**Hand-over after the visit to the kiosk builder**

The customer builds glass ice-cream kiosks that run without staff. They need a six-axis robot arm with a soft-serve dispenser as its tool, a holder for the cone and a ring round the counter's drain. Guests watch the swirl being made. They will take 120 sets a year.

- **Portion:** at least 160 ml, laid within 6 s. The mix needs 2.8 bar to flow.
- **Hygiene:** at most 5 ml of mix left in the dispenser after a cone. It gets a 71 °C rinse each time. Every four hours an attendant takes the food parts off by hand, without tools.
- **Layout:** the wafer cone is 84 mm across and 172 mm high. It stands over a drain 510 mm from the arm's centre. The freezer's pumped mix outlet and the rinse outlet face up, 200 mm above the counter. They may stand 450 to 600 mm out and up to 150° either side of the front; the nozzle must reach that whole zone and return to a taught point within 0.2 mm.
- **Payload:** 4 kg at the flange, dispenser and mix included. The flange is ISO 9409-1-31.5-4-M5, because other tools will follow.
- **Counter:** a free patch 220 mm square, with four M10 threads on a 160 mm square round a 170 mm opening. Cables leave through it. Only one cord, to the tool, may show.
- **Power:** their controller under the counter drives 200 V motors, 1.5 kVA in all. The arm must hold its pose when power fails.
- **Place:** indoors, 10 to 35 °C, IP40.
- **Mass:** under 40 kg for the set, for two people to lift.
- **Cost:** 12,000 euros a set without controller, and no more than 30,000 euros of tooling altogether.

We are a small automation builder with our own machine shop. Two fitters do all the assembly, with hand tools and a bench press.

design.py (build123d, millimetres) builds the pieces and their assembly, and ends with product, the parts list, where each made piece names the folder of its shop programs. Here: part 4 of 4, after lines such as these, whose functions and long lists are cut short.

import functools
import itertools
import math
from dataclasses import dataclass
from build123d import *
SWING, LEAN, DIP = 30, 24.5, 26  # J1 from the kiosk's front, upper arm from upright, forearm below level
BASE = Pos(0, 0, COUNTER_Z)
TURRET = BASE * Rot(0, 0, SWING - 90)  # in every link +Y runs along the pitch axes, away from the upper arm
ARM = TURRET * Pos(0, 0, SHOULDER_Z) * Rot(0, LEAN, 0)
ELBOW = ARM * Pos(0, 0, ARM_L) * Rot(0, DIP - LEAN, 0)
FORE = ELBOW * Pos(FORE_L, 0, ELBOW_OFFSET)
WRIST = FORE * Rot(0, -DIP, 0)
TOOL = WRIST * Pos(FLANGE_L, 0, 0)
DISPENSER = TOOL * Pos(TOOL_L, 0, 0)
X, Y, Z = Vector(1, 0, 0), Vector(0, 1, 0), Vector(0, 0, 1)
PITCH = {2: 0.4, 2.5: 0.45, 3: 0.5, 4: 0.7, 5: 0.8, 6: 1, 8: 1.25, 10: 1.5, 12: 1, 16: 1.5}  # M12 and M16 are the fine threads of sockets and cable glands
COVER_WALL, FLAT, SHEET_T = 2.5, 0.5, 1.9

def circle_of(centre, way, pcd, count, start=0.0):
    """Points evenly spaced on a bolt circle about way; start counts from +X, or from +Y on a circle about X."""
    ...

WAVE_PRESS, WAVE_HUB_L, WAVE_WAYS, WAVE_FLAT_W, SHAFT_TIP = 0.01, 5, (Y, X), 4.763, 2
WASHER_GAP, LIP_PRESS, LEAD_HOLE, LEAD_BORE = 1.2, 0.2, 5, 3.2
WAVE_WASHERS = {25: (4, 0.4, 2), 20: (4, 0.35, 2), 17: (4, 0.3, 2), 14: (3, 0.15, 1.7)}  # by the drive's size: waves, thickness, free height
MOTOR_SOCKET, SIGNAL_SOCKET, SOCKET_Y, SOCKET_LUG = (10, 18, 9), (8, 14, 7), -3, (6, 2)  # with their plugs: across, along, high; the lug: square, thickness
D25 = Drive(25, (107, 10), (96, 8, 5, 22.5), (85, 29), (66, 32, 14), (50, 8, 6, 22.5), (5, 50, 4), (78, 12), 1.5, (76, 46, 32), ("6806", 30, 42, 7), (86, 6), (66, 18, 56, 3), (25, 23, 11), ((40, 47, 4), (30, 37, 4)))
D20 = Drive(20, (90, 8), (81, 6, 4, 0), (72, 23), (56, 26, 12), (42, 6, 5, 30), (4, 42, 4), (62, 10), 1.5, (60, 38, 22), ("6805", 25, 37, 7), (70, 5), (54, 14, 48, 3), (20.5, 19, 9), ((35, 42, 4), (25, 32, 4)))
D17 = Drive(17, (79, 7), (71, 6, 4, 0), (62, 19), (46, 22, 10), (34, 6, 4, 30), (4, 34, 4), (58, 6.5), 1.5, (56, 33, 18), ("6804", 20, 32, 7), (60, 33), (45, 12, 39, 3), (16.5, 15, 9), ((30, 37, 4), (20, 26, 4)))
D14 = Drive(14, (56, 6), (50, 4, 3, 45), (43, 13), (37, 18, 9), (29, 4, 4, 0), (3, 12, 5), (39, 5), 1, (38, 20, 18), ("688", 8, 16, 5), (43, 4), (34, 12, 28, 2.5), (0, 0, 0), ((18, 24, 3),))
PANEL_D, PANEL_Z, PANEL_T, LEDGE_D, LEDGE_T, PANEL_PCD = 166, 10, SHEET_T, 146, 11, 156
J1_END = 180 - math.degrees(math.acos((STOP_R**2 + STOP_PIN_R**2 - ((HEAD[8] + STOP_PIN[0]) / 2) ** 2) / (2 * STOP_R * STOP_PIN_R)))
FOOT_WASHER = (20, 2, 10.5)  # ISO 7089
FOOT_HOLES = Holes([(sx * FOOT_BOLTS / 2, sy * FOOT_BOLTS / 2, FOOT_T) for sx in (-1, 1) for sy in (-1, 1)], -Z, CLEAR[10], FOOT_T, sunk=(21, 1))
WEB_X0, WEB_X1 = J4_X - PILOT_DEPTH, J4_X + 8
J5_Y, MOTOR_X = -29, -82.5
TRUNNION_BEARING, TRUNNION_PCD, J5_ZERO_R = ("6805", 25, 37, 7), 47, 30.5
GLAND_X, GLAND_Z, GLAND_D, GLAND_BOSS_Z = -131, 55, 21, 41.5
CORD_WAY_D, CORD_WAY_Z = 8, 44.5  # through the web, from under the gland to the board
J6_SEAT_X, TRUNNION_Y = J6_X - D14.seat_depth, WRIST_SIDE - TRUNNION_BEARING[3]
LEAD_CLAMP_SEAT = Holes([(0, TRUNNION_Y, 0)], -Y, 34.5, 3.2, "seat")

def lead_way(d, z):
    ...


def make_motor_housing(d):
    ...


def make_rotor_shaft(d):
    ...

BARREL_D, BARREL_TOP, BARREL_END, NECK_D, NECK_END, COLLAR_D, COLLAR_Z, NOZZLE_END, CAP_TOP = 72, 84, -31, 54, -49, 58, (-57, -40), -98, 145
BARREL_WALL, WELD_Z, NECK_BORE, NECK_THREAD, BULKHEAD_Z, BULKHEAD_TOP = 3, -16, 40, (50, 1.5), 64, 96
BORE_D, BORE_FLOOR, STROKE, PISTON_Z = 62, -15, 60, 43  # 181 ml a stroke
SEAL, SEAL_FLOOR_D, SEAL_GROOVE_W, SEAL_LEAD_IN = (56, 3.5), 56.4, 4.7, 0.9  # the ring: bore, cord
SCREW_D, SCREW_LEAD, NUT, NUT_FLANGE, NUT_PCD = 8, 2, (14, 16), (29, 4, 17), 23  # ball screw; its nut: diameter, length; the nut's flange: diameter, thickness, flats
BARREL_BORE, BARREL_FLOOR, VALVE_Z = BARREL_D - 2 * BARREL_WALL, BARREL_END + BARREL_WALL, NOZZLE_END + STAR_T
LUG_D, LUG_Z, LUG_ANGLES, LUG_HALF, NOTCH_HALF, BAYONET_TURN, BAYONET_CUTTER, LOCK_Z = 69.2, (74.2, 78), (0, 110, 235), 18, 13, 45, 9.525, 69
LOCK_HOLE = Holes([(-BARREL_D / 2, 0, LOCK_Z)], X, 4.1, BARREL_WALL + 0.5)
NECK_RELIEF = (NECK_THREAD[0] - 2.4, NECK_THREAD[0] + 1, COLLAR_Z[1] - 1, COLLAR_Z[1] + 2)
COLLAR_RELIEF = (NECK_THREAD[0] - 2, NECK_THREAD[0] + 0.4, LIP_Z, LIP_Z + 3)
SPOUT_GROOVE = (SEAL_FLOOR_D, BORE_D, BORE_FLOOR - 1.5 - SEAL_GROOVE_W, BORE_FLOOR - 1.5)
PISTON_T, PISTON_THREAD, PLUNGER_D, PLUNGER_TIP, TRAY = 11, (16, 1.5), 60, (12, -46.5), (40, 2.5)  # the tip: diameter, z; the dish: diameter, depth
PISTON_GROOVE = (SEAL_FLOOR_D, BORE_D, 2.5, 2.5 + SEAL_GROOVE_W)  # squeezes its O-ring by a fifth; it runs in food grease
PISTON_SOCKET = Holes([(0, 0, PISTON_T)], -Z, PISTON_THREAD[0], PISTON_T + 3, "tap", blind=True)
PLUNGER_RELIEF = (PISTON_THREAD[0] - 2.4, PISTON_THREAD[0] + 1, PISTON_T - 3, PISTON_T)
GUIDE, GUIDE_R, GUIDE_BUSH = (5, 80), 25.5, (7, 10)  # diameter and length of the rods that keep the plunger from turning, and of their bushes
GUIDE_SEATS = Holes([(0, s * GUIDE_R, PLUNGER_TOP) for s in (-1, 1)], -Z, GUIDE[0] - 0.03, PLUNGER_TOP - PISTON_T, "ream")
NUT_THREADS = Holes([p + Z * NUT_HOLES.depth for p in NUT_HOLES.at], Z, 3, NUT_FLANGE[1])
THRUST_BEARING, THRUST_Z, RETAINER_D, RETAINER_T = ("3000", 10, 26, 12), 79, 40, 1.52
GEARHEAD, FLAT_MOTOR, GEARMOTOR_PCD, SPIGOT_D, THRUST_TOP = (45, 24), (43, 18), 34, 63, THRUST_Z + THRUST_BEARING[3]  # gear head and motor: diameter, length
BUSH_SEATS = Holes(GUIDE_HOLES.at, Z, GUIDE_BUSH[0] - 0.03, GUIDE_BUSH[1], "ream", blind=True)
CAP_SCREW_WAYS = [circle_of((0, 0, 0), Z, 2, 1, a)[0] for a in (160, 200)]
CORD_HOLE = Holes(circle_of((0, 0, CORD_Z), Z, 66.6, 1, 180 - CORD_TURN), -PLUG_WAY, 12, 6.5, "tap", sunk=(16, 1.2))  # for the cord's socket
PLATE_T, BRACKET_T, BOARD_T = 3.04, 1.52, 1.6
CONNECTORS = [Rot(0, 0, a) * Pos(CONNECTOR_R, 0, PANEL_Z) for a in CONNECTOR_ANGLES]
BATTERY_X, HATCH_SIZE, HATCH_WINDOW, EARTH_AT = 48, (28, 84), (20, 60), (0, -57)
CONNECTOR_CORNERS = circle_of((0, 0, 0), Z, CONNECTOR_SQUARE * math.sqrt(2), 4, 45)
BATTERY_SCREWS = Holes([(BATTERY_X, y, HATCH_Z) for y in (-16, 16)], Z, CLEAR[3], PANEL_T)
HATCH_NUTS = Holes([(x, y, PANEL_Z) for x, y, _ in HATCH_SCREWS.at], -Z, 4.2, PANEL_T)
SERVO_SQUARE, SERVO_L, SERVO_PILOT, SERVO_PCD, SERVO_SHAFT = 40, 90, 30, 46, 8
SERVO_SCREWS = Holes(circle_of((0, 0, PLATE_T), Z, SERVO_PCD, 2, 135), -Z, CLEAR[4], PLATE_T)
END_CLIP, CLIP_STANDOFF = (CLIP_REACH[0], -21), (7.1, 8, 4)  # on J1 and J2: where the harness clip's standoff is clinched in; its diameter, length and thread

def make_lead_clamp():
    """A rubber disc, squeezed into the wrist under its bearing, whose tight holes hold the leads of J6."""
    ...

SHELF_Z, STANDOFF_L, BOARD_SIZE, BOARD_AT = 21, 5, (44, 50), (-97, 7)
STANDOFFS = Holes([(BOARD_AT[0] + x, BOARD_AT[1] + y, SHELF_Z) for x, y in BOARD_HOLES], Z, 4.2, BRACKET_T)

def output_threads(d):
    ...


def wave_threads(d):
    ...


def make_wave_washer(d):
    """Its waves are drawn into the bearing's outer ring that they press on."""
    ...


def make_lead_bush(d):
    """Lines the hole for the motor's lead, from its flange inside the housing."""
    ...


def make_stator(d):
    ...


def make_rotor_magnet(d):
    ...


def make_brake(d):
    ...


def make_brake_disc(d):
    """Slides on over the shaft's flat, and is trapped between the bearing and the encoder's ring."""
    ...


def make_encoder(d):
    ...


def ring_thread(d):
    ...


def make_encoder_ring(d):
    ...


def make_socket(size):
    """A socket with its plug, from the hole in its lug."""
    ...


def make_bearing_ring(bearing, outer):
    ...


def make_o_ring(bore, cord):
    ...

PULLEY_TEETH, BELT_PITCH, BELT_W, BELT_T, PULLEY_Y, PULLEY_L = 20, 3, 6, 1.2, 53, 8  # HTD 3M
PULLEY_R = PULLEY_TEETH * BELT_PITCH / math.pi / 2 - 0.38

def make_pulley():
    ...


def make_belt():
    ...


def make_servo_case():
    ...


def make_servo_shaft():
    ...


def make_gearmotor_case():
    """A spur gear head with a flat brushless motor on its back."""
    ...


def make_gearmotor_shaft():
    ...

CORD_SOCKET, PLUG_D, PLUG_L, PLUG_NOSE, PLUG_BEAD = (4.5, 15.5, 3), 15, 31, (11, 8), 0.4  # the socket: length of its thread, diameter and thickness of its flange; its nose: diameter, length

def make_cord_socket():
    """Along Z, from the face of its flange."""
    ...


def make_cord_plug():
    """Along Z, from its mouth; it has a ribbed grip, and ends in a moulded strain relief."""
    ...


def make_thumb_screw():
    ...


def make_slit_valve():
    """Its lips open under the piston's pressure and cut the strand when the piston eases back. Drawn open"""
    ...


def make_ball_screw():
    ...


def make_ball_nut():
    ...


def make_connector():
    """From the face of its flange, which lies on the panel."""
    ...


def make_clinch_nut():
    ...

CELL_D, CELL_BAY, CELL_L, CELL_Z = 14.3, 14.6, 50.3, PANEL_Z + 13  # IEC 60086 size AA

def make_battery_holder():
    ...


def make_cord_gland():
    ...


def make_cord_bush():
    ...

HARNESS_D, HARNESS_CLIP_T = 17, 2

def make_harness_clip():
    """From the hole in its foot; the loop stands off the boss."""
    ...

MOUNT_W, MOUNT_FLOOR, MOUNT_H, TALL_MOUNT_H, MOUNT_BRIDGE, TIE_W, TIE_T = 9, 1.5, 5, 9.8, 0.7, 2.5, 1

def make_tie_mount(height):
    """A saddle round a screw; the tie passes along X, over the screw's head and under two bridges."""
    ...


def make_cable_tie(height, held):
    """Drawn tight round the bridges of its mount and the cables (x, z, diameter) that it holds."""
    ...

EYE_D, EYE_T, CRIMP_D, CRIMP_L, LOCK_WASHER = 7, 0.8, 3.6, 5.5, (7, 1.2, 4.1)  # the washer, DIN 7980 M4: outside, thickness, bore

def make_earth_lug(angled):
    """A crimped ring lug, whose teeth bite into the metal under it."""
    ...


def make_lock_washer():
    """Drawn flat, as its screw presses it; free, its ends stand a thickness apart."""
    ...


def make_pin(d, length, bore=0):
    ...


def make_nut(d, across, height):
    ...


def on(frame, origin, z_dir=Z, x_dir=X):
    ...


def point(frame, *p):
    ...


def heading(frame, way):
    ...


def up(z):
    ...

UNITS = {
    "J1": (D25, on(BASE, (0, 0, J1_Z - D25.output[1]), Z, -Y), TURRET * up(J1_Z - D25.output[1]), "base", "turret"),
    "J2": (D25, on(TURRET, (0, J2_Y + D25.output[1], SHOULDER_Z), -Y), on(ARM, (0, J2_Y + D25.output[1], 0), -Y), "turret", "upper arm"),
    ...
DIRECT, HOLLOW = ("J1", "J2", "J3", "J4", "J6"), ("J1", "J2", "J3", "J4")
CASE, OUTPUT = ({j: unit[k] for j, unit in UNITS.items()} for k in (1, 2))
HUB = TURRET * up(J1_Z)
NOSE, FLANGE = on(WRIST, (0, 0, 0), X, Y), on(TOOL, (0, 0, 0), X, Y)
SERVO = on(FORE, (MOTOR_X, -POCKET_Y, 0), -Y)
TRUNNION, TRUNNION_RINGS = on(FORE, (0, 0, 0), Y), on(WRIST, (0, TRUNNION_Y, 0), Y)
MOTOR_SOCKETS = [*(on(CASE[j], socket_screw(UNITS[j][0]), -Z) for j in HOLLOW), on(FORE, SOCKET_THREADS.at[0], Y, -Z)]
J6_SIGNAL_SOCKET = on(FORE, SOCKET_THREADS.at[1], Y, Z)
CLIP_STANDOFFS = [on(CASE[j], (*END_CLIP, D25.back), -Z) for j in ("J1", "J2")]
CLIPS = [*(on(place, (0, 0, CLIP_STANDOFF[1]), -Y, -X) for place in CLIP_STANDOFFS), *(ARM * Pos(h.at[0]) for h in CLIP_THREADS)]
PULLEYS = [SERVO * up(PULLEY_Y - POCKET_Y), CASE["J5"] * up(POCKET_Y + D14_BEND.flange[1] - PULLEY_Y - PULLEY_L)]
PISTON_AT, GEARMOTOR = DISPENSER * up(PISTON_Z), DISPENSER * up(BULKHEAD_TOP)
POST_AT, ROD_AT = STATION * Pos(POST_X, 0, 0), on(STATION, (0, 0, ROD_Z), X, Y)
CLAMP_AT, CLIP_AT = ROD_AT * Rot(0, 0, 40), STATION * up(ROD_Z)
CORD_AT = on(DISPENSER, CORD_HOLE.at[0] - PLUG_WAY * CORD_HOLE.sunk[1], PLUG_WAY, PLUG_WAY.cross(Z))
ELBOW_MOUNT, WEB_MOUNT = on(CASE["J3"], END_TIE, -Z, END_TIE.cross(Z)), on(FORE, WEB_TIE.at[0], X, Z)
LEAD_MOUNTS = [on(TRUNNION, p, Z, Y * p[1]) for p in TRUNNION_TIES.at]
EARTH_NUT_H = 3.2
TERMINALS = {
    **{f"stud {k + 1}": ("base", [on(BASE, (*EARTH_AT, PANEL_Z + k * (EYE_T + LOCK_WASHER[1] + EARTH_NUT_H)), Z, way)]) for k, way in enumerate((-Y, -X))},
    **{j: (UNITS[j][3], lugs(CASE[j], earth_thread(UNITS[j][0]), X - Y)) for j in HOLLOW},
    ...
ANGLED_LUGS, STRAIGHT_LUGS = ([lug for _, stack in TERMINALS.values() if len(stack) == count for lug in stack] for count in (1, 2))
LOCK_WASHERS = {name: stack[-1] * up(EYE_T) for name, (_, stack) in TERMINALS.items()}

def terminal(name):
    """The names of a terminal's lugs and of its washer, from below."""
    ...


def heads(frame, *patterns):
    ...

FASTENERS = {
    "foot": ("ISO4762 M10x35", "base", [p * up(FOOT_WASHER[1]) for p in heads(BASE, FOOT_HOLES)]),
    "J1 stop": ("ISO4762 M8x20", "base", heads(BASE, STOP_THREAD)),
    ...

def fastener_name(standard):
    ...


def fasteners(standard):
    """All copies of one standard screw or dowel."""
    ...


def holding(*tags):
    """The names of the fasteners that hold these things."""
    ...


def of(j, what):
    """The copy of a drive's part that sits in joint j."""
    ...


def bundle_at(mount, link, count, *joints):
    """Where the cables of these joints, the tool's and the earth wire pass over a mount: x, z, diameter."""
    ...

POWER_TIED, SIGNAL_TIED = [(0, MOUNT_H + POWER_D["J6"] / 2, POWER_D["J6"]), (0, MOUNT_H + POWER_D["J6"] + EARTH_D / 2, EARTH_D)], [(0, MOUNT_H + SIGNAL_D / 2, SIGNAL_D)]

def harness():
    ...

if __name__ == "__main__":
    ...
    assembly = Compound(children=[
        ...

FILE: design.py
        CASE["J6"] * make_motor_housing(D14),  # Motor housing 14-1
        CASE["J6"] * make_rotor_shaft(D14),  # Rotor shaft 14-1
        CASE["J6"] * make_stator(D14),  # Stator 14-1
        CASE["J6"] * make_rotor_magnet(D14),  # Rotor magnet 14-1
        CASE["J6"] * up(D14.bearing_back) * make_bearing_ring(D14.bearing, True),  # Outer ring 14-1
        CASE["J6"] * up(D14.bearing_back) * make_bearing_ring(D14.bearing, False),  # Inner ring 14-1
        CASE["J6"] * up(-0.7 * D14.cord) * make_o_ring(D14.pilot[0], D14.cord),  # O-ring 14-1
        CASE["J6"] * up(D14.bearing_back - WASHER_GAP) * make_wave_washer(D14),  # Wave washer 14-1
        CASE["J6"] * Pos(lead_way(D14, D14.bearing_front)) * make_lead_bush(D14),  # Lead bush 14-1
        CASE["J6"] * make_brake(D14),  # Brake 14-1
        CASE["J6"] * make_brake_disc(D14),  # Brake disc 14-1
        CASE["J6"] * make_encoder(D14),  # Encoder 14-1
        CASE["J6"] * make_encoder_ring(D14),  # Encoder ring 14-1
        *[place * make_socket(MOTOR_SOCKET) for place in MOTOR_SOCKETS],  # Motor socket
        J6_SIGNAL_SOCKET * make_socket(SIGNAL_SOCKET),  # Signal socket-1
        TRUNNION_RINGS * make_bearing_ring(TRUNNION_BEARING, True),  # Trunnion outer ring-1
        TRUNNION_RINGS * make_bearing_ring(TRUNNION_BEARING, False),  # Trunnion inner ring-1
        SERVO * make_servo_case(),  # J5 motor case-1
        SERVO * make_servo_shaft(),  # J5 motor shaft-1
        *[place * make_pulley() for place in PULLEYS],  # Pulley
        on(FORE, (MOTOR_X / 2, -PULLEY_Y - PULLEY_L / 2, 0), Y) * make_belt(),  # Belt-1
        FORE * Pos(GLAND_X, 0, GLAND_Z) * make_cord_gland(),  # Cord gland-1
        on(FORE, (WEB_X1 + 1.5, 0, CORD_WAY_Z), X, Y) * make_cord_bush(),  # Cord bush-1
        *[FORE * Pos(p) * make_pin(STANDOFFS.d, STANDOFF_L, 3) for p in STANDOFFS.at],  # Standoff
        *[place * make_harness_clip() for place in CLIPS],  # Harness clip
        *[place * make_pin(*CLIP_STANDOFF) for place in CLIP_STANDOFFS],  # Clip standoff
        ELBOW_MOUNT * make_tie_mount(TALL_MOUNT_H),  # Tall tie mount-1
        *[place * make_tie_mount(MOUNT_H) for place in (WEB_MOUNT, *LEAD_MOUNTS)],  # Tie mount
        ELBOW_MOUNT * make_cable_tie(TALL_MOUNT_H, bundle_at(ELBOW_MOUNT, "elbow", 4, "J4", "J5", "J6")),  # Elbow tie-1
        WEB_MOUNT * make_cable_tie(MOUNT_H, bundle_at(WEB_MOUNT, "forearm", 5, "J5", "J6")),  # Forearm tie-1
        LEAD_MOUNTS[0] * make_cable_tie(MOUNT_H, POWER_TIED),  # Power lead tie-1
        LEAD_MOUNTS[1] * make_cable_tie(MOUNT_H, SIGNAL_TIED),  # Signal lead tie-1
        on(WRIST, (0, TRUNNION_Y - LEAD_CLAMP_SEAT.depth, 0), Y) * make_lead_clamp(),  # Lead clamp-1
        GEARMOTOR * make_gearmotor_case(),  # Gearmotor case-1
        GEARMOTOR * make_gearmotor_shaft(),  # Gearmotor shaft-1
        DISPENSER * make_ball_screw(),  # Ball screw-1
        PISTON_AT * make_ball_nut(),  # Ball nut-1
        *[PISTON_AT * Pos(p) * up(0.5 - GUIDE_SEATS.depth) * make_pin(*GUIDE) for p in GUIDE_SEATS.at],  # Guide rod
        *[DISPENSER * Pos(p) * make_pin(*GUIDE_BUSH, GUIDE[0] + 0.08) for p in BUSH_SEATS.at],  # Guide bush
        *[BASE * Pos(p) * make_clinch_nut() for p in HATCH_NUTS.at],  # Clinch nut
        DISPENSER * up(THRUST_Z) * make_bearing_ring(THRUST_BEARING, True),  # Thrust outer ring-1
        DISPENSER * up(THRUST_Z) * make_bearing_ring(THRUST_BEARING, False),  # Thrust inner ring-1
        PISTON_AT * up(sum(PISTON_GROOVE[2:]) / 2) * make_o_ring(*SEAL),  # Piston seal-1
        DISPENSER * up(sum(SPOUT_GROOVE[2:]) / 2) * make_o_ring(*SEAL),  # Spout seal-1
        DISPENSER * up(VALVE_Z) * make_slit_valve(),  # Slit valve-1
        on(DISPENSER, LOCK_HOLE.at[0], -X, Y) * make_thumb_screw(),  # Thumb screw-1
        CORD_AT * make_cord_socket(),  # Cord socket-1
        CORD_AT * up(CORD_SOCKET[2]) * make_cord_plug(),  # Cord plug-1
        BASE * CONNECTORS[0] * make_connector(),  # Power connector-1
        BASE * CONNECTORS[1] * make_connector(),  # Signal connector-1
        BASE * make_battery_holder(),  # Battery holder-1
        on(BASE, (BATTERY_X, -CELL_L / 2, CELL_Z), Y) * make_pin(CELL_D, CELL_L),  # Encoder battery-1
        BASE * Pos(*EARTH_AT, PANEL_Z - PANEL_T) * make_pin(4, 15),  # Earth stud-1
        *[LOCK_WASHERS[name] * up(LOCK_WASHER[1]) * make_nut(4, 7, EARTH_NUT_H) for name in ("stud 1", "stud 2")],  # Earth nut
        *[place * make_earth_lug(True) for place in ANGLED_LUGS],  # Angled lug
        *[place * make_earth_lug(False) for place in STRAIGHT_LUGS],  # Straight lug
        *[place * make_lock_washer() for place in LOCK_WASHERS.values()],  # Lock washer
        *[place * make_pin(*FOOT_WASHER) for place in heads(BASE, FOOT_HOLES)],  # Foot washer
        *fasteners("ISO10642 M3x10"),  # Countersunk screw M3x10
        *fasteners("ISO10642 M3x8"),  # Countersunk screw M3x8
        *fasteners("ISO10642 M4x20"),  # Countersunk screw M4x20
        *fasteners("ISO10642 M5x20"),  # Countersunk screw M5x20
        *fasteners("ISO2338 10x24"),  # Dowel 10x24
        *fasteners("ISO2338 3x10"),  # Dowel 3x10
        *fasteners("ISO2338 4x10"),  # Dowel 4x10
        *fasteners("ISO2338 5x10"),  # Dowel 5x10
        *fasteners("ISO4026 M2.5x4"),  # Set screw M2.5x4
        *fasteners("ISO4026 M3x3"),  # Set screw M3x3
        *fasteners("ISO4026 M3x4"),  # Set screw M3x4
        *fasteners("ISO4026 M6x10"),  # Set screw M6x10
        *fasteners("ISO4762 M10x35"),  # Cap screw M10x35
        *fasteners("ISO4762 M2.5x25"),  # Cap screw M2.5x25
        *fasteners("ISO4762 M3x10"),  # Cap screw M3x10
        *fasteners("ISO4762 M3x12"),  # Cap screw M3x12
        *fasteners("ISO4762 M3x25"),  # Cap screw M3x25
        *fasteners("ISO4762 M3x30"),  # Cap screw M3x30
        *fasteners("ISO4762 M3x35"),  # Cap screw M3x35
        *fasteners("ISO4762 M3x4"),  # Cap screw M3x4
        *fasteners("ISO4762 M3x6"),  # Cap screw M3x6
        *fasteners("ISO4762 M3x8"),  # Cap screw M3x8
        *fasteners("ISO4762 M4x10"),  # Cap screw M4x10
        *fasteners("ISO4762 M4x12"),  # Cap screw M4x12
        *fasteners("ISO4762 M4x16"),  # Cap screw M4x16
        *fasteners("ISO4762 M4x20"),  # Cap screw M4x20
        *fasteners("ISO4762 M4x30"),  # Cap screw M4x30
        *fasteners("ISO4762 M4x50"),  # Cap screw M4x50
        *fasteners("ISO4762 M4x8"),  # Cap screw M4x8
        *fasteners("ISO4762 M5x16"),  # Cap screw M5x16
        *fasteners("ISO4762 M5x20"),  # Cap screw M5x20
        *fasteners("ISO4762 M5x25"),  # Cap screw M5x25
        *fasteners("ISO4762 M6x20"),  # Cap screw M6x20
        *fasteners("ISO4762 M8x140"),  # Cap screw M8x140
        *fasteners("ISO4762 M8x20"),  # Cap screw M8x20
        *fasteners("ISO7380 M3x4"),  # Button screw M3x4
        *fasteners("ISO7380 M3x6"),  # Button screw M3x6
        *fasteners("ISO7380 M5x12"),  # Button screw M5x12
        *fasteners("ISO7380 M5x6"),  # Button screw M5x6
        *fasteners("TAPPING 2.9x13"),  # Tapping screw 2.9x13
    ])

    WHITE, CAST, BRIGHT = "white paint", "aluminium A356", "polished stainless steel"
    RATIO = {"J1": 80, "J2": 120, "J3": 100, "J4": 80, "J5": 100, "J6": 50}
    # grams of reducer case, output, wave generator, stator, magnets, brake; the motor's W and N m; the brake's N m
    CATALOGUE = {25: (950, 340, 260, 660, 160, 350, 400, 1.27, 2), 20: (530, 220, 160, 270, 55, 190, 200, 0.64, 1), 17: (360, 125, 85, 190, 38, 100, 100, 0.32, 0.4), 14: (115, 85, 50, 90, 21, 65, 50, 0.16, 0.2)}
    # the reducer's N m on average, the peak that the driver allows, degrees a second
    # The output bearing of J1 allows 156 N m of tilt, and twice that in an emergency stop; the controller slows J1 and J2 at long reach to keep to it.
    LIMITS = {"J1": (82, 130, 425), "J2": (87, 160, 283), "J3": (52, 80, 309), "J4": (29, 40, 425), "J5": (7.7, 19, 327), "J6": (4.8, 12, 680)}
    DRAG, MESH = {25: 0.23, 20: 0.13, 17: 0.085, 14: 0.045}, 0.9  # the N m that a reducer and its seals take at the input without load, and what it passes on of the rest

    def made(name, material, finish, **more):
        return {name: {"folder": name.lower().replace(" ", "_"), "material": material, "finish": finish, **more}}

    def bought(what, material, finish, grams, **more):
        return {"bought": what, "material": material, "finish": finish, "grams": grams, **more}

    def thread(d, pitch, start, end, male=False):
        return {"male": male, "d": d, "pitch": pitch, "from": list(Vector(start)), "to": list(Vector(end))}

    def tapped(points, way, d, depth):
        return [thread(d, PITCH[d], p, Vector(p) + way * depth) for p in points]

    def ring(bearing, grams):
        """A ring of a ball bearing; the 6806 is not kept in stock."""
        return bought("ball bearing 6806, 30 x 42 x 7", "steel", "steel", grams) if bearing is D25.bearing else {"bought": f"BEARING {bearing[0]}"}

    pieces = {}
    for name in ("Base", "Turret", "Upper arm", "Elbow housing", "Forearm", "Wrist body"):
        pieces |= made(name, CAST, WHITE)
    for name in ("Shoulder cap", "Arm cover", "Round cap", "Elbow cover", "Belt cover", "Cable cover", "Scoop"):
        pieces |= made(name, "PA12", WHITE)
    for name in ("Post foot", "Post", "Post head"):
        pieces |= made(name, "aluminium 6061-T6", WHITE)
    for name in ("Wrist ring", "Tool flange", "Coupling", "Rod", "Clamp collar", "Drain ring"):
        pieces |= made(name, "stainless steel 304", BRIGHT)
    for name in ("Motor plate", "Bearing retainer", "Cone clip"):
        pieces |= made(name, "stainless steel 304", "stainless steel")
    for name in ("Connector panel", "Battery hatch", "Board bracket"):
        pieces |= made(name, "galvanised steel DX51D", "zinc steel")
    pieces |= made("Hub plate", "steel C45", "blackened steel") | made("Trunnion", "steel C45", "blackened steel") | made("Tool board", "FR4", "green plastic") | made("Lead clamp", "rubber NBR", "black rubber")
    pieces |= made("Stub", "stainless steel 316", BRIGHT) | made("Nozzle", "stainless steel 316", BRIGHT)
    pieces |= made("Barrel", "stainless steel 316", BRIGHT) | made("Barrel bottom", "stainless steel 316", BRIGHT, threads=[thread(*NECK_THREAD, Z * NECK_END, Z * NECK_RELIEF[2], True)])
    pieces |= made("Collar", "stainless steel 316", BRIGHT, threads=[thread(*NECK_THREAD, Z * COLLAR_Z[1], Z * COLLAR_RELIEF[3])])
    pieces |= made("Bulkhead", "aluminium 6061-T6", "aluminium") | made("Plunger", "aluminium 6061-T6", "aluminium", threads=[thread(*PISTON_THREAD, Z * 0, Z * PLUNGER_RELIEF[2], True)])
    pieces |= made("Piston", "acetal (POM)", "white plastic", threads=[thread(*PISTON_THREAD, Z * PISTON_T, Z * (PISTON_T - PISTON_SOCKET.depth))])
    for name in ("Liner", "Spout", "Dispenser cap"):
        pieces |= made(name, "acetal (POM)", "white plastic")

    for j, (d, *_) in UNITS.items():
        grams, unit = CATALOGUE[d.size], f"{'flat ' * (d.size == 14)}strain wave reducer size {d.size}, {RATIO[j]}:1, with crossed roller output bearing and input bearing, greased and closed by lip seals"
        pieces[f"{j} reducer case"] = bought(unit, "steel", "steel", grams[0])
        pieces[f"{j} reducer output"] = bought(unit, "steel", "steel", grams[1], threads=tapped(output_threads(d).at, -Z, d.output_bolts[2], output_threads(d).depth))
        pieces[f"{j} wave generator"] = bought(unit, "steel", "steel", grams[2], **({"threads": [t for h in wave_threads(d) for t in tapped(h.at, h.way, h.d, h.depth - FLAT)]} if j in DIRECT else {}))
        pieces |= {f"{j} {what}": bought(unit, "rubber FKM", "black rubber", round(seal[0] / 12, 1)) for what, seal in zip(("input seal", "bore seal"), d.seals)}
    for d in (D25, D20, D17, D14):
        n, grams, (waves, thick, free) = d.size, CATALOGUE[d.size], WAVE_WASHERS[d.size]
        pieces |= made(f"Motor housing {n}", "aluminium 6061-T6", "aluminium") | made(f"Rotor shaft {n}", "steel C45", "steel")
        pieces |= made(f"Cable sleeve {n}", "acetal (POM)", "white plastic") | made(f"End plate {n}", "galvanised steel DX51D", "zinc steel") if d.hollow[1] else {}
        motor = f"frameless AC servo motor {d.stator[0]} mm, 200 V {grams[6]} W {grams[7]} N m, potted windings"
        brake, encoder = f"spring-applied holding brake 24 V {grams[8]} N m, {d.brake[0]} mm", f"absolute multi-turn ring encoder 5 V, {d.brake[0]} mm, with keyed 8-pole {'socket' if d.hollow[1] else 'lead'}"
        pieces |= {f"Stator {n}": bought(motor, "steel", "copper", grams[3]),
                   f"Rotor magnet {n}": bought(motor, "steel", "dark grey paint", grams[4]),
                   f"Brake {n}": bought(brake, "steel", "blackened steel", grams[5]), f"Brake disc {n}": bought(brake, "steel", "steel", grams[5] // 7),
                   f"Encoder {n}": bought(encoder, "FR4", "green plastic", n), f"Encoder ring {n}": bought(encoder, "steel", "steel", n // 2, threads=tapped(ring_thread(d).at, -Y, 2.5, 5)),
                   f"Outer ring {n}": ring(d.bearing, 14), f"Inner ring {n}": ring(d.bearing, 10), f"O-ring {n}": {"bought": f"ORING {d.pilot[0]}x{d.cord}"},
                   f"Wave washer {n}": bought(f"wave washer for a bearing of {d.bearing[2]} mm, {waves} waves, {thick} thick, {free} high when free", "spring steel", "blackened steel", round(d.bearing[2] * thick / 24, 1), flexible=True),
                   f"Lead bush {n}": bought(f"flanged cable bush, bore {LEAD_BORE}, for a hole of {LEAD_HOLE}, cut to the wall of the size {n} housing", "silicone", "black rubber", 0.2)}
    servo = "AC servo motor 200 V 50 W 0.16 N m, 40 mm frame, shaft cut to 20, with 24 V brake, absolute encoder, and a socket each for power and signals"
    gearmotor, screw = "flat brushless gear motor 24 V 30 W, 45 mm, spur gear head 8:1, 0.45 N m at 360 rpm and 1.35 A in short duty, with Hall sensors and keyed 8-pole socket", "ball screw 8x2 with machined end, flanged nut, wipers and a stop disc screwed and bonded to its free end, in food grease"
    thrust, corners = "double-row angular contact ball bearing 3000-2RS, 10 x 26 x 12", tapped(CONNECTOR_CORNERS, Z, 3, 5)
    pieces |= {
        "Trunnion outer ring": {"bought": "BEARING 6805"}, "Trunnion inner ring": {"bought": "BEARING 6805"},
        "Thrust outer ring": bought(thrust, "steel", "steel", 17), "Thrust inner ring": bought(thrust, "steel", "steel", 8),
        "J5 motor case": bought(servo, "aluminium", "black paint", 480, threads=tapped([p - Z * PLATE_T for p in SERVO_SCREWS.at], -Z, 4, 8)), "J5 motor shaft": bought(servo, "steel", "steel", 32),
        "Pulley": bought("timing pulley HTD 3M, 20 teeth, bore 8", "aluminium", "aluminium", 5, threads=tapped([(0, PULLEY_R, PULLEY_L / 2)], -Y, 3, PULLEY_R - SERVO_SHAFT / 2)),
        "Belt": bought("timing belt HTD 225-3M-6", "rubber", "black rubber", 3),
        "Gearmotor case": bought(gearmotor, "steel", "steel", 290, threads=tapped(circle_of((0, 0, 0), Z, GEARMOTOR_PCD, 4, 45), Z, 3, 7)),
        "Gearmotor shaft": bought(gearmotor, "steel", "steel", 6),
        "Ball screw": bought(screw, "stainless steel", "stainless steel", 35), "Ball nut": bought(screw, "stainless steel", "stainless steel", 22, threads=tapped(NUT_THREADS.at, Z, 3, NUT_THREADS.depth)),
        "Circlip": bought("circlip DIN 471 10x1", "spring steel", "blackened steel", 0.3, flexible=True),
        "Guide rod": bought(f"ground guide rod {GUIDE[0]} x {GUIDE[1]}", "stainless steel", "stainless steel", 12), "Guide bush": bought("dry-running plain bush 5 x 7 x 10, food grade", "acetal (POM)", "white plastic", 0.3),
        "Thumb screw": bought("knurled thumb screw DIN 464 M4x10", "stainless steel", "stainless steel", 8, threads=[thread(4, PITCH[4], Z * 0, Z * -10, True)]),
        "Seam seal": bought("self-adhesive silicone foam ring 160 x 178 x 3 with a PTFE slip face", "foam", "black rubber", 5), "Clinch nut": {"bought": "CLINCH M3"},
        **{name: {"bought": f"ORING {SEAL[0]}x{SEAL[1]}", "material": "silicone"} for name in ("Piston seal", "Spout seal")},
        "Slit valve": bought("self-closing cross-slit dispensing valve 18 mm, food grade, opens at 0.2 bar", "silicone", "white rubber", 1.2),
        "Harness clip": bought(f"P-clip {HARNESS_D} mm", "PA6", "black plastic", 3), "Clip standoff": {"bought": f"STANDOFF M4x{CLIP_STANDOFF[1]}"}, "Foot washer": {"bought": "ISO7089 M10", "finish": "stainless steel"},
        "Cord plug": bought("keyed snap-in plug, 8 poles, 2 A, IP67, pulls off at 30 N, moulded on its cord of 8.5 mm with a strain relief", "TPU", "dark grey plastic", 9),
        "Cord socket": bought("keyed snap-in panel socket M12x1, 8 poles, 2 A, IP67, with leads", "PA6", "dark grey plastic", 3, threads=[thread(CORD_HOLE.d, PITCH[CORD_HOLE.d], Z * 0, Z * -CORD_SOCKET[0], True)]),
        **{name: bought(f"screw-on cable tie mount {MOUNT_W} x {MOUNT_W} x {height}", "PA6", "black plastic", round(height / 15, 1)) for name, height in (("Tie mount", MOUNT_H), ("Tall tie mount", TALL_MOUNT_H))},
        **{f"{name} tie": bought(f"cable tie {TIE_W} x {length}", "PA6", "black plastic", 0.2, flexible=True) for name, length in (("Elbow", 140), ("Forearm", 120), ("Power lead", 100), ("Signal lead", 80))},
        **{f"{kind} lug": bought(f"{kind.lower()} crimp ring lug M4 with locking teeth, tinned", "phosphor bronze", "zinc steel", 0.8) for kind in ("Angled", "Straight")},
        "Lock washer": bought("spring lock washer DIN 7980 M4", "spring steel", "zinc steel", 0.2),
        "Motor socket": bought("keyed, latched 4-pole socket with its plug, 600 V 8.5 A, crimp contacts", "PA6", "black plastic", 4),
        "Signal socket": bought("keyed, latched 8-pole socket with its plug, 50 V 2 A, crimp contacts", "PA6", "black plastic", 2),
        "Cord bush": bought("flanged rubber cable bush, bore 6, for a hole of 8", "rubber", "black rubber", 0.3),
        "Cord gland": bought("low nickel-plated cable gland M16x1.5 with strain relief, for 5 to 9 mm", "brass", "chrome", 14, threads=[thread(16, PITCH[16], (0, 0, 0), (0, 0, -5.5), True)]),
        "Power connector": bought("flange receptacle MIL-DTL-38999 III 17-26 with nut plate and clamp backshell, 26 poles, 600 V 7.5 A", "aluminium", "aluminium", 55, threads=corners),
        "Signal connector": bought("flange receptacle MIL-DTL-38999 III 17-35 with nut plate and clamp backshell, 55 poles, 5 A", "aluminium", "aluminium", 55, threads=corners),
        "Battery holder": bought("clip holder for one AA cell, with resettable fuse and blocking diode", "PA6", "black plastic", 12, threads=tapped([Vector(p) + Z * PANEL_T for p in BATTERY_SCREWS.at], Z, 3, 7)),
        "Encoder battery": {"bought": "CELL AA"},  # 3.6 V primary cell
        "Earth stud": {"bought": "STUD M4x15"}, "Earth nut": {"bought": "ISO4032 M4"}, "Standoff": {"bought": f"STANDOFF M3x{STANDOFF_L}"},
        "Cone": bought("wafer cone", "wafer", "#c68a48 paint", 14, prop=True),
        **{fastener_name(standard): {"bought": standard} for standard, _, _ in FASTENERS.values()},
    }
    for tag in ("foot", "post foot", "drain"):
        pieces[fastener_name(FASTENERS[tag][0])]["hosted"] = True
    for tag in ("foot", "post foot", "drain", "shoulder cap", "arm cover", "belt cover", "coupling", "cap left", "clip", "J6 case"):  # in view, A2-70
        pieces[fastener_name(FASTENERS[tag][0])]["finish"] = "stainless steel"

    bodies = {
        "base": ["Base-1"], "turret": ["Turret-1", "Hub plate-1", "Shoulder cap-1"], "upper arm": ["Upper arm-1", "Arm cover-1", "Round cap-1", "Harness clip-3", "Harness clip-4"], "elbow": ["Elbow housing-1", "Elbow cover-1", "Tall tie mount-1", "Elbow tie-1"],
        "forearm": ["Forearm-1", "Belt cover-1", "Cable cover-1", "Scoop-1", "Motor plate-1", "J5 motor case-1", "Belt-1", "Trunnion-1", "Trunnion inner ring-1", "Board bracket-1", "Tool board-1", "Cord gland-1", "Cord bush-1",
                    "Motor socket-5", "Signal socket-1", *(f"Standoff-{k}" for k in range(1, 5)), *(f"Tie mount-{k}" for k in range(1, 4)), "Forearm tie-1", "Power lead tie-1", "Signal lead tie-1"],
        "wrist": ["Wrist body-1", "Wrist ring-1", "Trunnion outer ring-1", "Lead clamp-1"],
        "tool": ["Tool flange-1", "Coupling-1", "Stub-1", "Barrel-1", "Barrel bottom-1", "Liner-1", "Spout-1", "Spout seal-1", "Collar-1", "Nozzle-1", "Slit valve-1", "Bulkhead-1", "Guide bush-1", "Guide bush-2", "Thumb screw-1",
                 "Dispenser cap-1", "Cord socket-1", "Cord plug-1", "Gearmotor case-1", "Thrust outer ring-1", "Bearing retainer-1"],
        "J5 motor": ["J5 motor shaft-1", "Pulley-1"], "J5 rotor": ["Pulley-2"],
        "piston": ["Plunger-1", "Piston-1", "Piston seal-1", "Ball nut-1", "Guide rod-1", "Guide rod-2"], "ball screw": ["Ball screw-1", "Gearmotor shaft-1", "Thrust inner ring-1", "Circlip-1"],
    }
    DOWELLED = {"J1": "Hub plate-1", "J2": "Upper arm-1", "J3": "Upper arm-1", "J4": "Forearm-1", "J5": "Wrist body-1", "J6": "Tool flange-1"}
    joins = [
        ["Round cap-1", "Arm cover-1", "glue"], ["Seam seal-1", "Base-1", "glue"], ["Cord bush-1", "Forearm-1", "glue"], ["Encoder battery-1", "Battery holder-1", "snap"], ["Cone-1", "Cone clip-1", "rests"],
        ["Trunnion outer ring-1", "Wrist body-1", "press"], ["Thrust outer ring-1", "Bulkhead-1", "press"], ["Thrust inner ring-1", "Ball screw-1", "press"], ["Circlip-1", "Ball screw-1", "snap"],
        ["Barrel bottom-1", "Barrel-1", "weld"], ["Stub-1", "Barrel-1", "weld"],  # by laser, so that the bore stays round, in a jig that takes the stub's dowel hole
        [*holding("hub dowel"), "Hub plate-1", "press"], [*holding("stop pin"), "Hub plate-1", "press"], [*holding("tool pin"), "Coupling-1", "press"], [*holding("key"), "Coupling-1", "press"],
        *([f"Guide rod-{k}", "Plunger-1", "press"] for k in (1, 2)), *([f"Guide bush-{k}", "Bulkhead-1", "press"] for k in (1, 2)),
        ["Cord plug-1", "Cord socket-1", "snap"], ["Lead clamp-1", "Wrist body-1", "press"],
        ["Elbow tie-1", "Tall tie mount-1", "tie"], *([f"{name} tie-1", f"Tie mount-{k}", "tie"] for k, name in enumerate(("Forearm", "Power lead", "Signal lead"), 1)),
        # these clinch themselves into their sheet
        *([part, "Connector panel-1", "press"] for part in ("Earth stud-1", "Clinch nut-1", "Clinch nut-2")), *([f"Standoff-{k}", "Board bracket-1", "press"] for k in range(1, 5)),
        *([f"Clip standoff-{k}", f"End plate 25-{k}", "press"] for k in (1, 2)),
    ]
    for j, (d, _, _, case_body, output_body) in UNITS.items():
        bodies[case_body] += [of(j, "reducer case"), of(j, "input seal")]
        bodies[output_body].append(of(j, "reducer output"))
        bodies.setdefault(f"{j} rotor", []).append(of(j, "wave generator"))
        joins.append([*holding(f"{j} dowel"), DOWELLED[j], "press"])
        if j in DIRECT:
            bodies[case_body] += [of(j, what) for what in ("Motor housing", "Lead bush", "Stator", "Wave washer", "Outer ring", "O-ring", "Brake", "Encoder")]
            bodies[f"{j} rotor"] += [of(j, what) for what in ("Rotor shaft", "Rotor magnet", "Inner ring", "Brake disc", "Encoder ring")]
            joins += [[of(j, what), of(j, "Motor housing"), how] for what, how in (("Stator", "glue"), ("Lead bush", "press"))]
            joins += [[of(j, what), of(j, "Rotor shaft"), how] for what, how in (("Rotor magnet", "glue"), ("Inner ring", "press"), ("wave generator", "press"))]
        if j in HOLLOW:
            bodies[output_body] += [of(j, "bore seal"), of(j, "Cable sleeve")]
            bodies[case_body] += [of(j, "End plate"), f"Motor socket-{j[1]}", *([f"Harness clip-{j[1]}", f"Clip standoff-{j[1]}"] if d is D25 else [])]
    for tag, (_, body, _) in FASTENERS.items():
        bodies[body] += holding(tag)
    for name, (body, _) in TERMINALS.items():
        bodies[body] += terminal(name)

    def hinge(name, carrier, moves, frame, way, travel=None, pose=0):
        return {"name": name, "type": "hinge", "on": carrier, "moves": moves, "at": list(frame.position), "axis": list(heading(frame, way)), **({"range": [v - pose for v in travel]} if travel else {})}

    def put(copies, frame=BASE, way=Z, travel=60, **more):
        return {"put": [copies] if isinstance(copies, str) else copies, "from": [round(v, 6) for v in heading(frame, way)], "travel": travel, **more}

    def lowered(tag, frame, names=None):
        """Screws under an overhang come in from the side, then drop into their holes; so do their washers."""
        outward = lambda place: [round(1.5 * v, 1) for v in list(place.position - frame.position)[:2]]
        return [{"put": [name], "path": [[0, 0, 45], [*outward(place), 0]]} for name, place in zip(names or holding(tag), FASTENERS[tag][2])]

    def group(name, first, *steps):
        return {"group": name, "steps": [{"put": [first]}, *steps]}

    def reducer(j):
        return [of(j, what) for what in ("reducer case", "reducer output", "wave generator", "input seal", *(["bore seal"] if j in HOLLOW else []))]

    def earthed(name, travel, last=None):
        """A terminal's lugs and washer, then its screw or nut."""
        return [put(part, LOCK_WASHERS[name], Z, travel) for part in (*terminal(name), last or holding(f"{name} earth"))]

    def tied(*names):
        return [{"put": [f"{name} tie-1"], "in_place": "tied"} for name in names]

    def drive_steps(j):
        """A drive is built on the bench: the rotor is fixed to the reducer first, and the two go into the housing on a guide mandrel."""
        frame, part, hollow = CASE[j], functools.partial(of, j), j in HOLLOW
        plate, clip = [put(part("End plate"), frame, -Z, 20)] if hollow else [], []
        if UNITS[j][0] is D25:
            plate = [group(f"{j} plate", part("End plate"), put(f"Clip standoff-{j[1]}", frame, Z, 20)), put(f"@{j} plate", frame, -Z, 20)]
            clip = [put(f"Harness clip-{j[1]}", frame, -Z, 30), put(holding(f"{j} clip"), frame, -Z, 30)]
        if j == "J3":
            clip = [put("Tall tie mount-1", frame, -Z, 30), put(holding("elbow mount"), frame, -Z, 30)]
        wiring = [put(f"Motor socket-{j[1]}", frame, -Z, 20), put(holding(f"{j} socket"), frame, -Z, 20), put(part("Cable sleeve"), frame, Z, 135), *clip] if hollow else []
        rotor = group(f"{j} rotor", part("Rotor shaft"), put(part("Rotor magnet"), frame, -Z, 70), put([part("Outer ring"), part("Inner ring")], frame, -Z, 45), put(reducer(j), frame, Z, 30),
                      *(put(holding(f"{j} wave {k}"), frame, way, 25) for k, way in enumerate(WAVE_WAYS)))
        return group(f"{j} drive", part("Motor housing"), put(part("Lead bush"), frame, Z, 80), put(part("Wave washer"), frame, Z, 80), put(part("Stator"), frame, Z, 70), put(part("O-ring"), frame, Z, 20),
                     rotor, put(f"@{j} rotor", frame, Z, 100), *(earthed(j, 45) if hollow else []),
                     put([part("Brake"), part("Brake disc")], frame, -Z, 45), put([part("Encoder"), part("Encoder ring")], frame, -Z, 20), put(holding(f"{j} ring"), frame, Y, 25),
                     *plate, put(holding(f"{j} brake"), frame, -Z, 45), *wiring)

    def dowelled(name, *joints):
        """A link gets its dowels on the press, while its back is open to the anvil."""
        return group(name, DOWELLED[joints[0]], *(put(holding(f"{j} dowel"), OUTPUT[j], -Z, 15) for j in joints))

    def fit_drive(j):
        return [drive_steps(j), put(f"@{j} drive", CASE[j], Z, 165)]

    order = [
        {"put": ["Base-1"]}, *fit_drive("J1"), put(holding("J1 case", "J1 stop")), group("hub", "Hub plate-1", put(holding("stop pin", "hub dowel", "J1 dowel"))), put("@hub"), put(holding("J1 output")),
        put("Seam seal-1"), put("Turret-1"), put(holding("hub"), way=-Z, travel=190),
        group("panel", "Connector panel-1", put("Earth stud-1", way=-Z), put(["Clinch nut-1", "Clinch nut-2"]), *(step for k in (1, 2) for step in earthed(f"stud {k}", 30, f"Earth nut-{k}")),
              put(["Power connector-1", "Signal connector-1"]), put(holding("connector"), way=-Z)),
        put("@panel", way=-Z), put(holding("panel"), way=-Z),
        group("battery", "Battery hatch-1", put("Battery holder-1"), put(holding("battery"), way=-Z), put("Encoder battery-1")), put("@battery", way=-Z), put(holding("hatch"), way=-Z),
        *fit_drive("J2"), put(holding("J2 case"), TURRET, -Y, 90), dowelled("arm", "J2", "J3"), put("@arm", ARM, -Y), put(holding("J2 output"), ARM, -Y),
        group("elbow", "Elbow housing-1", *fit_drive("J3"), put(holding("J3 case"), ELBOW, -Y), *fit_drive("J4"), put(holding("J4 case"), ELBOW, X, 80)),
        put("@elbow", ARM, Y, 50), put(holding("J3 output"), ARM, -Y),
        dowelled("fork", "J4"), put("@fork", FORE, X, 80), put(holding("J4 output"), FORE, X, 190), put("Cord gland-1", FORE, Z), put("Cord bush-1", FORE, X, 15), put("Tie mount-1", FORE, X, 190), put(holding("web mount"), FORE, X, 190),
        put("Scoop-1", FORE, X, 150), put(holding("scoop left"), FORE, -Y), put(holding("scoop right"), FORE, Y),
        dowelled("wrist", "J5"), put("@wrist", FORE, X, 100), put(reducer("J5"), FORE, -Y),
        put(holding("J5 case"), FORE, -Y), put(holding("J5 output"), FORE, Y, 110),
        *earthed("wrist", 90), *fit_drive("J6"), put("Wrist ring-1", NOSE), put(holding("J6 case"), NOSE), dowelled("flange", "J6"), put("@flange", NOSE), put(holding("J6 output"), NOSE),
        put("Lead clamp-1", FORE, Y), put(["Trunnion outer ring-1", "Trunnion inner ring-1"], FORE, Y), put("Trunnion-1", FORE, Y), put(["Motor socket-5", "Signal socket-1", "Tie mount-2", "Tie mount-3"], FORE, Y),
        put(holding("trunnion", "J6 socket", "lead mounts"), FORE, Y), *earthed("forearm", 60), *tied("Elbow", "Forearm", "Power lead", "Signal lead"),
        group("board", "Board bracket-1", put([f"Standoff-{k}" for k in range(1, 5)], FORE, -Z), put("Tool board-1", FORE), put(holding("board"), FORE)), put("@board", FORE, Y, 90), put(holding("bracket"), FORE, Y),
        group("servo", "Motor plate-1", put(["J5 motor case-1", "J5 motor shaft-1"], FORE, Y), put(holding("servo"), FORE, -Y), put("Pulley-1", FORE, -Y), put(holding("motor pulley"), PULLEYS[0], Y, 20)),
        put("@servo", FORE, -Y, 120), put(holding("motor plate"), FORE, -Y), put("Pulley-2", FORE, -Y), put(holding("input pulley"), PULLEYS[1], Y, 20),
        {"put": ["Belt-1"], "in_place": "wound"},  # an endless belt, slipped over the flanges with the motor slid forward
        put("Belt cover-1", FORE, -Y), put(holding("belt cover"), FORE, -Y), put("Cable cover-1", FORE, Y), put(holding("cable cover"), FORE, Y), put("Elbow cover-1", ELBOW, Y), put(holding("elbow cover"), ELBOW, Y),
        put(["Harness clip-3", "Harness clip-4"], ARM, -Y), put(holding("harness"), ARM, -Y), *earthed("arm", 60), put("Arm cover-1", ARM, -Y), put(holding("arm cover"), ARM, -Y), put("Round cap-1", ARM, -Y), put("Shoulder cap-1", TURRET, Y), put(holding("shoulder cap"), TURRET, Y),
        *lowered("foot", BASE, [f"Foot washer-{k}" for k in range(1, 5)]), *lowered("foot", BASE),
        group("holder", "Post foot-1", put("Post-1"), put("Post head-1"), put(holding("post"), way=-Z, travel=160), put("Rod-1", way=X), put(holding("head")), put("Clamp collar-1", way=X),
              put(holding("clamp"), CLAMP_AT, Y, 20), put("Cone clip-1", way=X), put(holding("clip"), way=-Y, travel=20)),
        put("@holder", travel=30), *lowered("post foot", POST_AT), put("Drain ring-1", travel=30), put(holding("drain"), travel=40), put("Cone-1", travel=120),
        group("coupling", "Coupling-1", put(holding("tool pin"), FLANGE, -Z), put(holding("key"), FLANGE)), put("@coupling", FLANGE), put(holding("coupling"), FLANGE),
        group("dispenser", "Barrel-1", put("Barrel bottom-1", way=-Z), put("Stub-1", DISPENSER, -X),
              group("cartridge", "Spout-1", put("Spout seal-1"), put("Liner-1", travel=30)), put("@cartridge", travel=180),
              group("pusher", "Bulkhead-1", put(["Guide bush-1", "Guide bush-2"], way=-Z, travel=20),
                    {"group": "spindle", "steps": [{"put": ["Ball screw-1", "Ball nut-1"]}, put(["Thrust outer ring-1", "Thrust inner ring-1"], travel=20), put("Circlip-1", travel=15)]},
                    put("@spindle", way=-Z, travel=40), put("Bearing retainer-1", way=-Z, travel=90), put(["Gearmotor case-1", "Gearmotor shaft-1"]), put(holding("gearmotor"), way=-Z, travel=110),
                    group("plunger", "Plunger-1", put(["Guide rod-1", "Guide rod-2"], travel=30)), put("@plunger", way=-Z, travel=140), put(holding("nut"), way=-Z, travel=80),
                    group("piston", "Piston-1", put("Piston seal-1", way=-Z, travel=70)), put("@piston", way=-Z, travel=70),
                    group("cap", "Dispenser cap-1", put("Cord socket-1", CORD_AT, Z, 20)), put("@cap", travel=70), put(holding("cap left"), DISPENSER, CAP_SCREW_WAYS[0], 20), put(holding("cap right"), DISPENSER, CAP_SCREW_WAYS[1], 20)),
              put("@pusher", travel=110, turn={"at": list(DISPENSER.position), "axis": [0, 0, 1], "angle": BAYONET_TURN}), put("Thumb screw-1", DISPENSER, -X, 20),
              group("outlet", "Collar-1", put("Nozzle-1"), put("Slit valve-1")), put("@outlet", way=-Z, travel=50)),
        put("@dispenser", FLANGE), put(holding("stub"), FLANGE, Y, 30), put("Cord plug-1", CORD_AT, Z, 20),
    ]

    TOP_UP = BORE_FLOOR + STROKE - PISTON_Z

    def swirl(k):
        """A step of the rising spiral over the cone, with the dispenser kept upright."""
        turn, size = k * math.pi / 2, 1 - k / 9
        lift = 4.5 * (1 - k / 8)
        j2, j3 = lift + 2.6 * size * math.cos(turn), 1.2 * lift - 6 * size * math.cos(turn)
        return {"move": {"J1": round(1.8 * size * math.sin(turn), 1), "J2": round(j2, 1), "J3": round(j3, 1), "J5": round(-j2 - j3, 1), "piston": round(TOP_UP + (BORE_FLOOR - PISTON_Z - TOP_UP) * (k + 1) / 9, 1)}, "seconds": 0.56}

    product = {
        "name": "Six-axis cafe arm with soft-serve dispenser", "yearly": 120, "pieces": pieces, "bodies": bodies, "joins": joins,
        # The ranges are those of the bare arm; the controller keeps J1 a degree short of its stops. The dispenser's cord, 360 mm long, neither kinks nor winds
        # round the wrist with J5 from 30 degrees down to 70 up and J6 90 each way. The controller keeps to that, in jogging too, while the tool board reads the
        # gearmotor's Hall sensors through the cord. If the wrist is pushed further with its brakes released, the plug pulls off.
        "joints": [
            hinge("J1", "base", "turret", HUB, Z, (-J1_END, J1_END), SWING), hinge("J2", "turret", "upper arm", ARM, Y, (-120, 120), LEAN), hinge("J3", "upper arm", "elbow", ELBOW, Y, (-125, 155), 90 + DIP - LEAN),
            hinge("J4", "elbow", "forearm", CASE["J4"], Z, (-270, 270)), hinge("J5", "forearm", "wrist", WRIST, Y, (-120, 120), -DIP), hinge("J6", "wrist", "tool", TOOL, X, (-360, 360)),
            *(hinge(f"{j} rotor", UNITS[j][3], f"{j} rotor", CASE[j], Z) for j in UNITS), hinge("J5 motor", "forearm", "J5 motor", SERVO, -Z), hinge("ball screw", "tool", "ball screw", GEARMOTOR, Z),
            {"name": "piston", "type": "slide", "on": "tool", "moves": "piston", "at": list(PISTON_AT.position), "axis": [0, 0, 1], "range": [BORE_FLOOR - PISTON_Z, TOP_UP]},
        ],
        "stops": [{"joint": "piston", "at": BORE_FLOOR - PISTON_Z, "between": ["Piston-1", "Spout-1"]}, {"joint": "piston", "at": TOP_UP, "between": ["Plunger-1", "Bulkhead-1"]},
                  *({"joint": "J1", "at": end - SWING, "between": holding("stop pin", "J1 stop")} for end in (-J1_END, J1_END))],
        "couples": [
            *({"follows": f"{j} rotor", "drive": j, "ratio": RATIO[j] * (1 if j == "J2" else -1), "between": [of(j, "wave generator"), of(j, "reducer output")], "unit": True} for j in UNITS),
            {"follows": "J5 motor", "drive": "J5 rotor", "between": ["Pulley-1", "Pulley-2"], "belt": "Belt-1"},
            {"follows": "ball screw", "drive": "piston", "ratio": -360 / SCREW_LEAD, "between": ["Ball screw-1", "Ball nut-1"], "unit": True},
        ],
        "drives": [
            *({"joint": j, "by": [of(j, "Stator"), of(j, "Rotor magnet")] if j in DIRECT else ["J5 motor case-1", "J5 motor shaft-1"],
               "rated": min(gear, round((CATALOGUE[UNITS[j][0].size][7] - DRAG[UNITS[j][0].size]) * RATIO[j] * MESH, 1)), "peak": peak, "speed": speed, "brake": True} for j, (gear, peak, speed) in LIMITS.items()),
            # 0.45 N m on a lead of 2 at 85 %, against 845 N for 2.8 bar and the seal's drag; the driver's limit of 1.4 A allows no more. The piston is homed by stalling on the spout.
            {"joint": "piston", "by": ["Gearmotor case-1", "Gearmotor shaft-1"], "rated": 1200, "peak": 1200, "speed": 12},
        ],
        "tools": [{"on": "Tool flange-1", "at": list(TOOL.position), "payload_kg": 4}],
        # Supply rails, all from the fused controller under the counter (230 V, 1.5 kVA). Through the power connector, on its 26 poles:
        #   200 V three-phase and earth from six servo drivers: J1 and J2 2.6 A (peak 7.5 for 3 s) on 0.6 mm2, J3 1.5 A (4.5) on 0.38, J4 1 A (3), J5 and J6 0.6 A (1.8) on 0.24
        #   earth for the panel's stud, on two poles with a core of 0.6 mm2 each, which are crimped into one lug
        # Through the signal connector, on 42 of its 55 poles:
        #   24 V 2 A from six brake outputs, 0.3 A each; 5 V 0.6 A and the serial pairs for six encoders; 3.6 V from the fused cell in the base keeps their counts
        #   24 V 1.5 A and RS-485, on four cores of 0.2 mm2, for the tool board (fuse 2 A, clamp diode 26 V), whose three-phase driver feeds the gearmotor (1.4 A) and reads its Hall sensors
        # Each axis has a power cable (orange: three phases and earth, 600 V ETFE cores in a braid) to its motor socket, and a screened signal cable (black: brake, encoder,
        # cell; 0.08 mm2) to a socket of its own on the far side of the drive; those of J6 stand in the forearm's side pocket. Short leads go on to the stator, the brake (blue)
        # and the housing's earth terminal, which earths the link that the housing is bolted to. Earth wires of 1.5 mm2 join the panel's stud, the upper arm, the forearm and
        # the wrist, which earths the housing of J6.
        # The dispenser carries only 24 V. Its cord (eight cores of 0.33 mm2: three phases, 5 V, ground, three sensors) has a plug of 3 A at the board and one of 2 A at the cap.
        # Cables and cord are threaded with their crimped contacts, and the plugs' housings are clicked on afterwards.
        # The harness is held on both sides of every joint, so that no twist or pull reaches a plug or lug: in the first three clips, to whose bore it is wrapped (the fourth
        # only guides it), by ties in the elbow, on the forearm's web and on the trunnion, and by the rubber clamp in the wrist. Between these holds, over 380 mm at J3,
        # 200 at J4 and 100 at J5, jackets and braids end, and the fine-stranded cores lie loose and greased, so that they wind round each other and bend rather than twist.
        # The kiosk's stop buttons and door switches open two channels in the controller, which cut the drivers and the brake outputs.
        "cables": harness(),
        "order": order,
        "show": [
            {"move": {"J1": 55, "J2": -26, "J3": 22, "J4": 30, "J5": -6, "J6": -20, "piston": TOP_UP}, "seconds": 0.9},
            {"move": {"J1": 0, "J2": 0, "J3": 0, "J4": 0, "J5": 0, "J6": 0}, "seconds": 0.9}, *(swirl(k) for k in range(9)),
            {"move": {"J1": -20, "J2": -10, "J3": 10, "J5": 0}, "seconds": 0.6},
        ],
        "stands": False, "part_of": "robot cafe kiosk, which has ports for soft-serve and rinse water, and whose counter takes the screws and is open under the base's panel and under the drain ring", "mounted": ["Base-1", "Post foot-1", "Drain ring-1", *holding("foot", "post foot", "drain")],
        # 28 kg for the arm, with an estimated 3 kg for the dispenser and 3 kg for holder and ring
        "spec": {"grams": 34000, "volts": 200, "watts": 1200, "ip": 40, "mates": [["Tool flange-1", "PCD 31.5"], ["Base-1", "holes 160"]],
                 "loads": [{"on": "Tool flange-1", "newtons": 40, "way": [0, 0, -1]}, {"in": "Liner-1", "bar": 2.8}],
                 # For each cone the nozzle docks on the port of the kiosk's freezer, whose pump fills the liner through the slit valve while the piston draws back.
                 # The rinse goes in and out the same way, and leaves water in place of the 2 ml that the piston can't press out.
                 "flows": [{"of": medium, "bar": 2.8, "in": list(point(DISPENSER, 24, 0, BORE_FLOOR + 8)), "out": list(point(DISPENSER, 0, 0, NOZZLE_END + 4.5)), "bore": 7} for medium in ("soft-serve ice cream", "hot rinse water")]},
    }
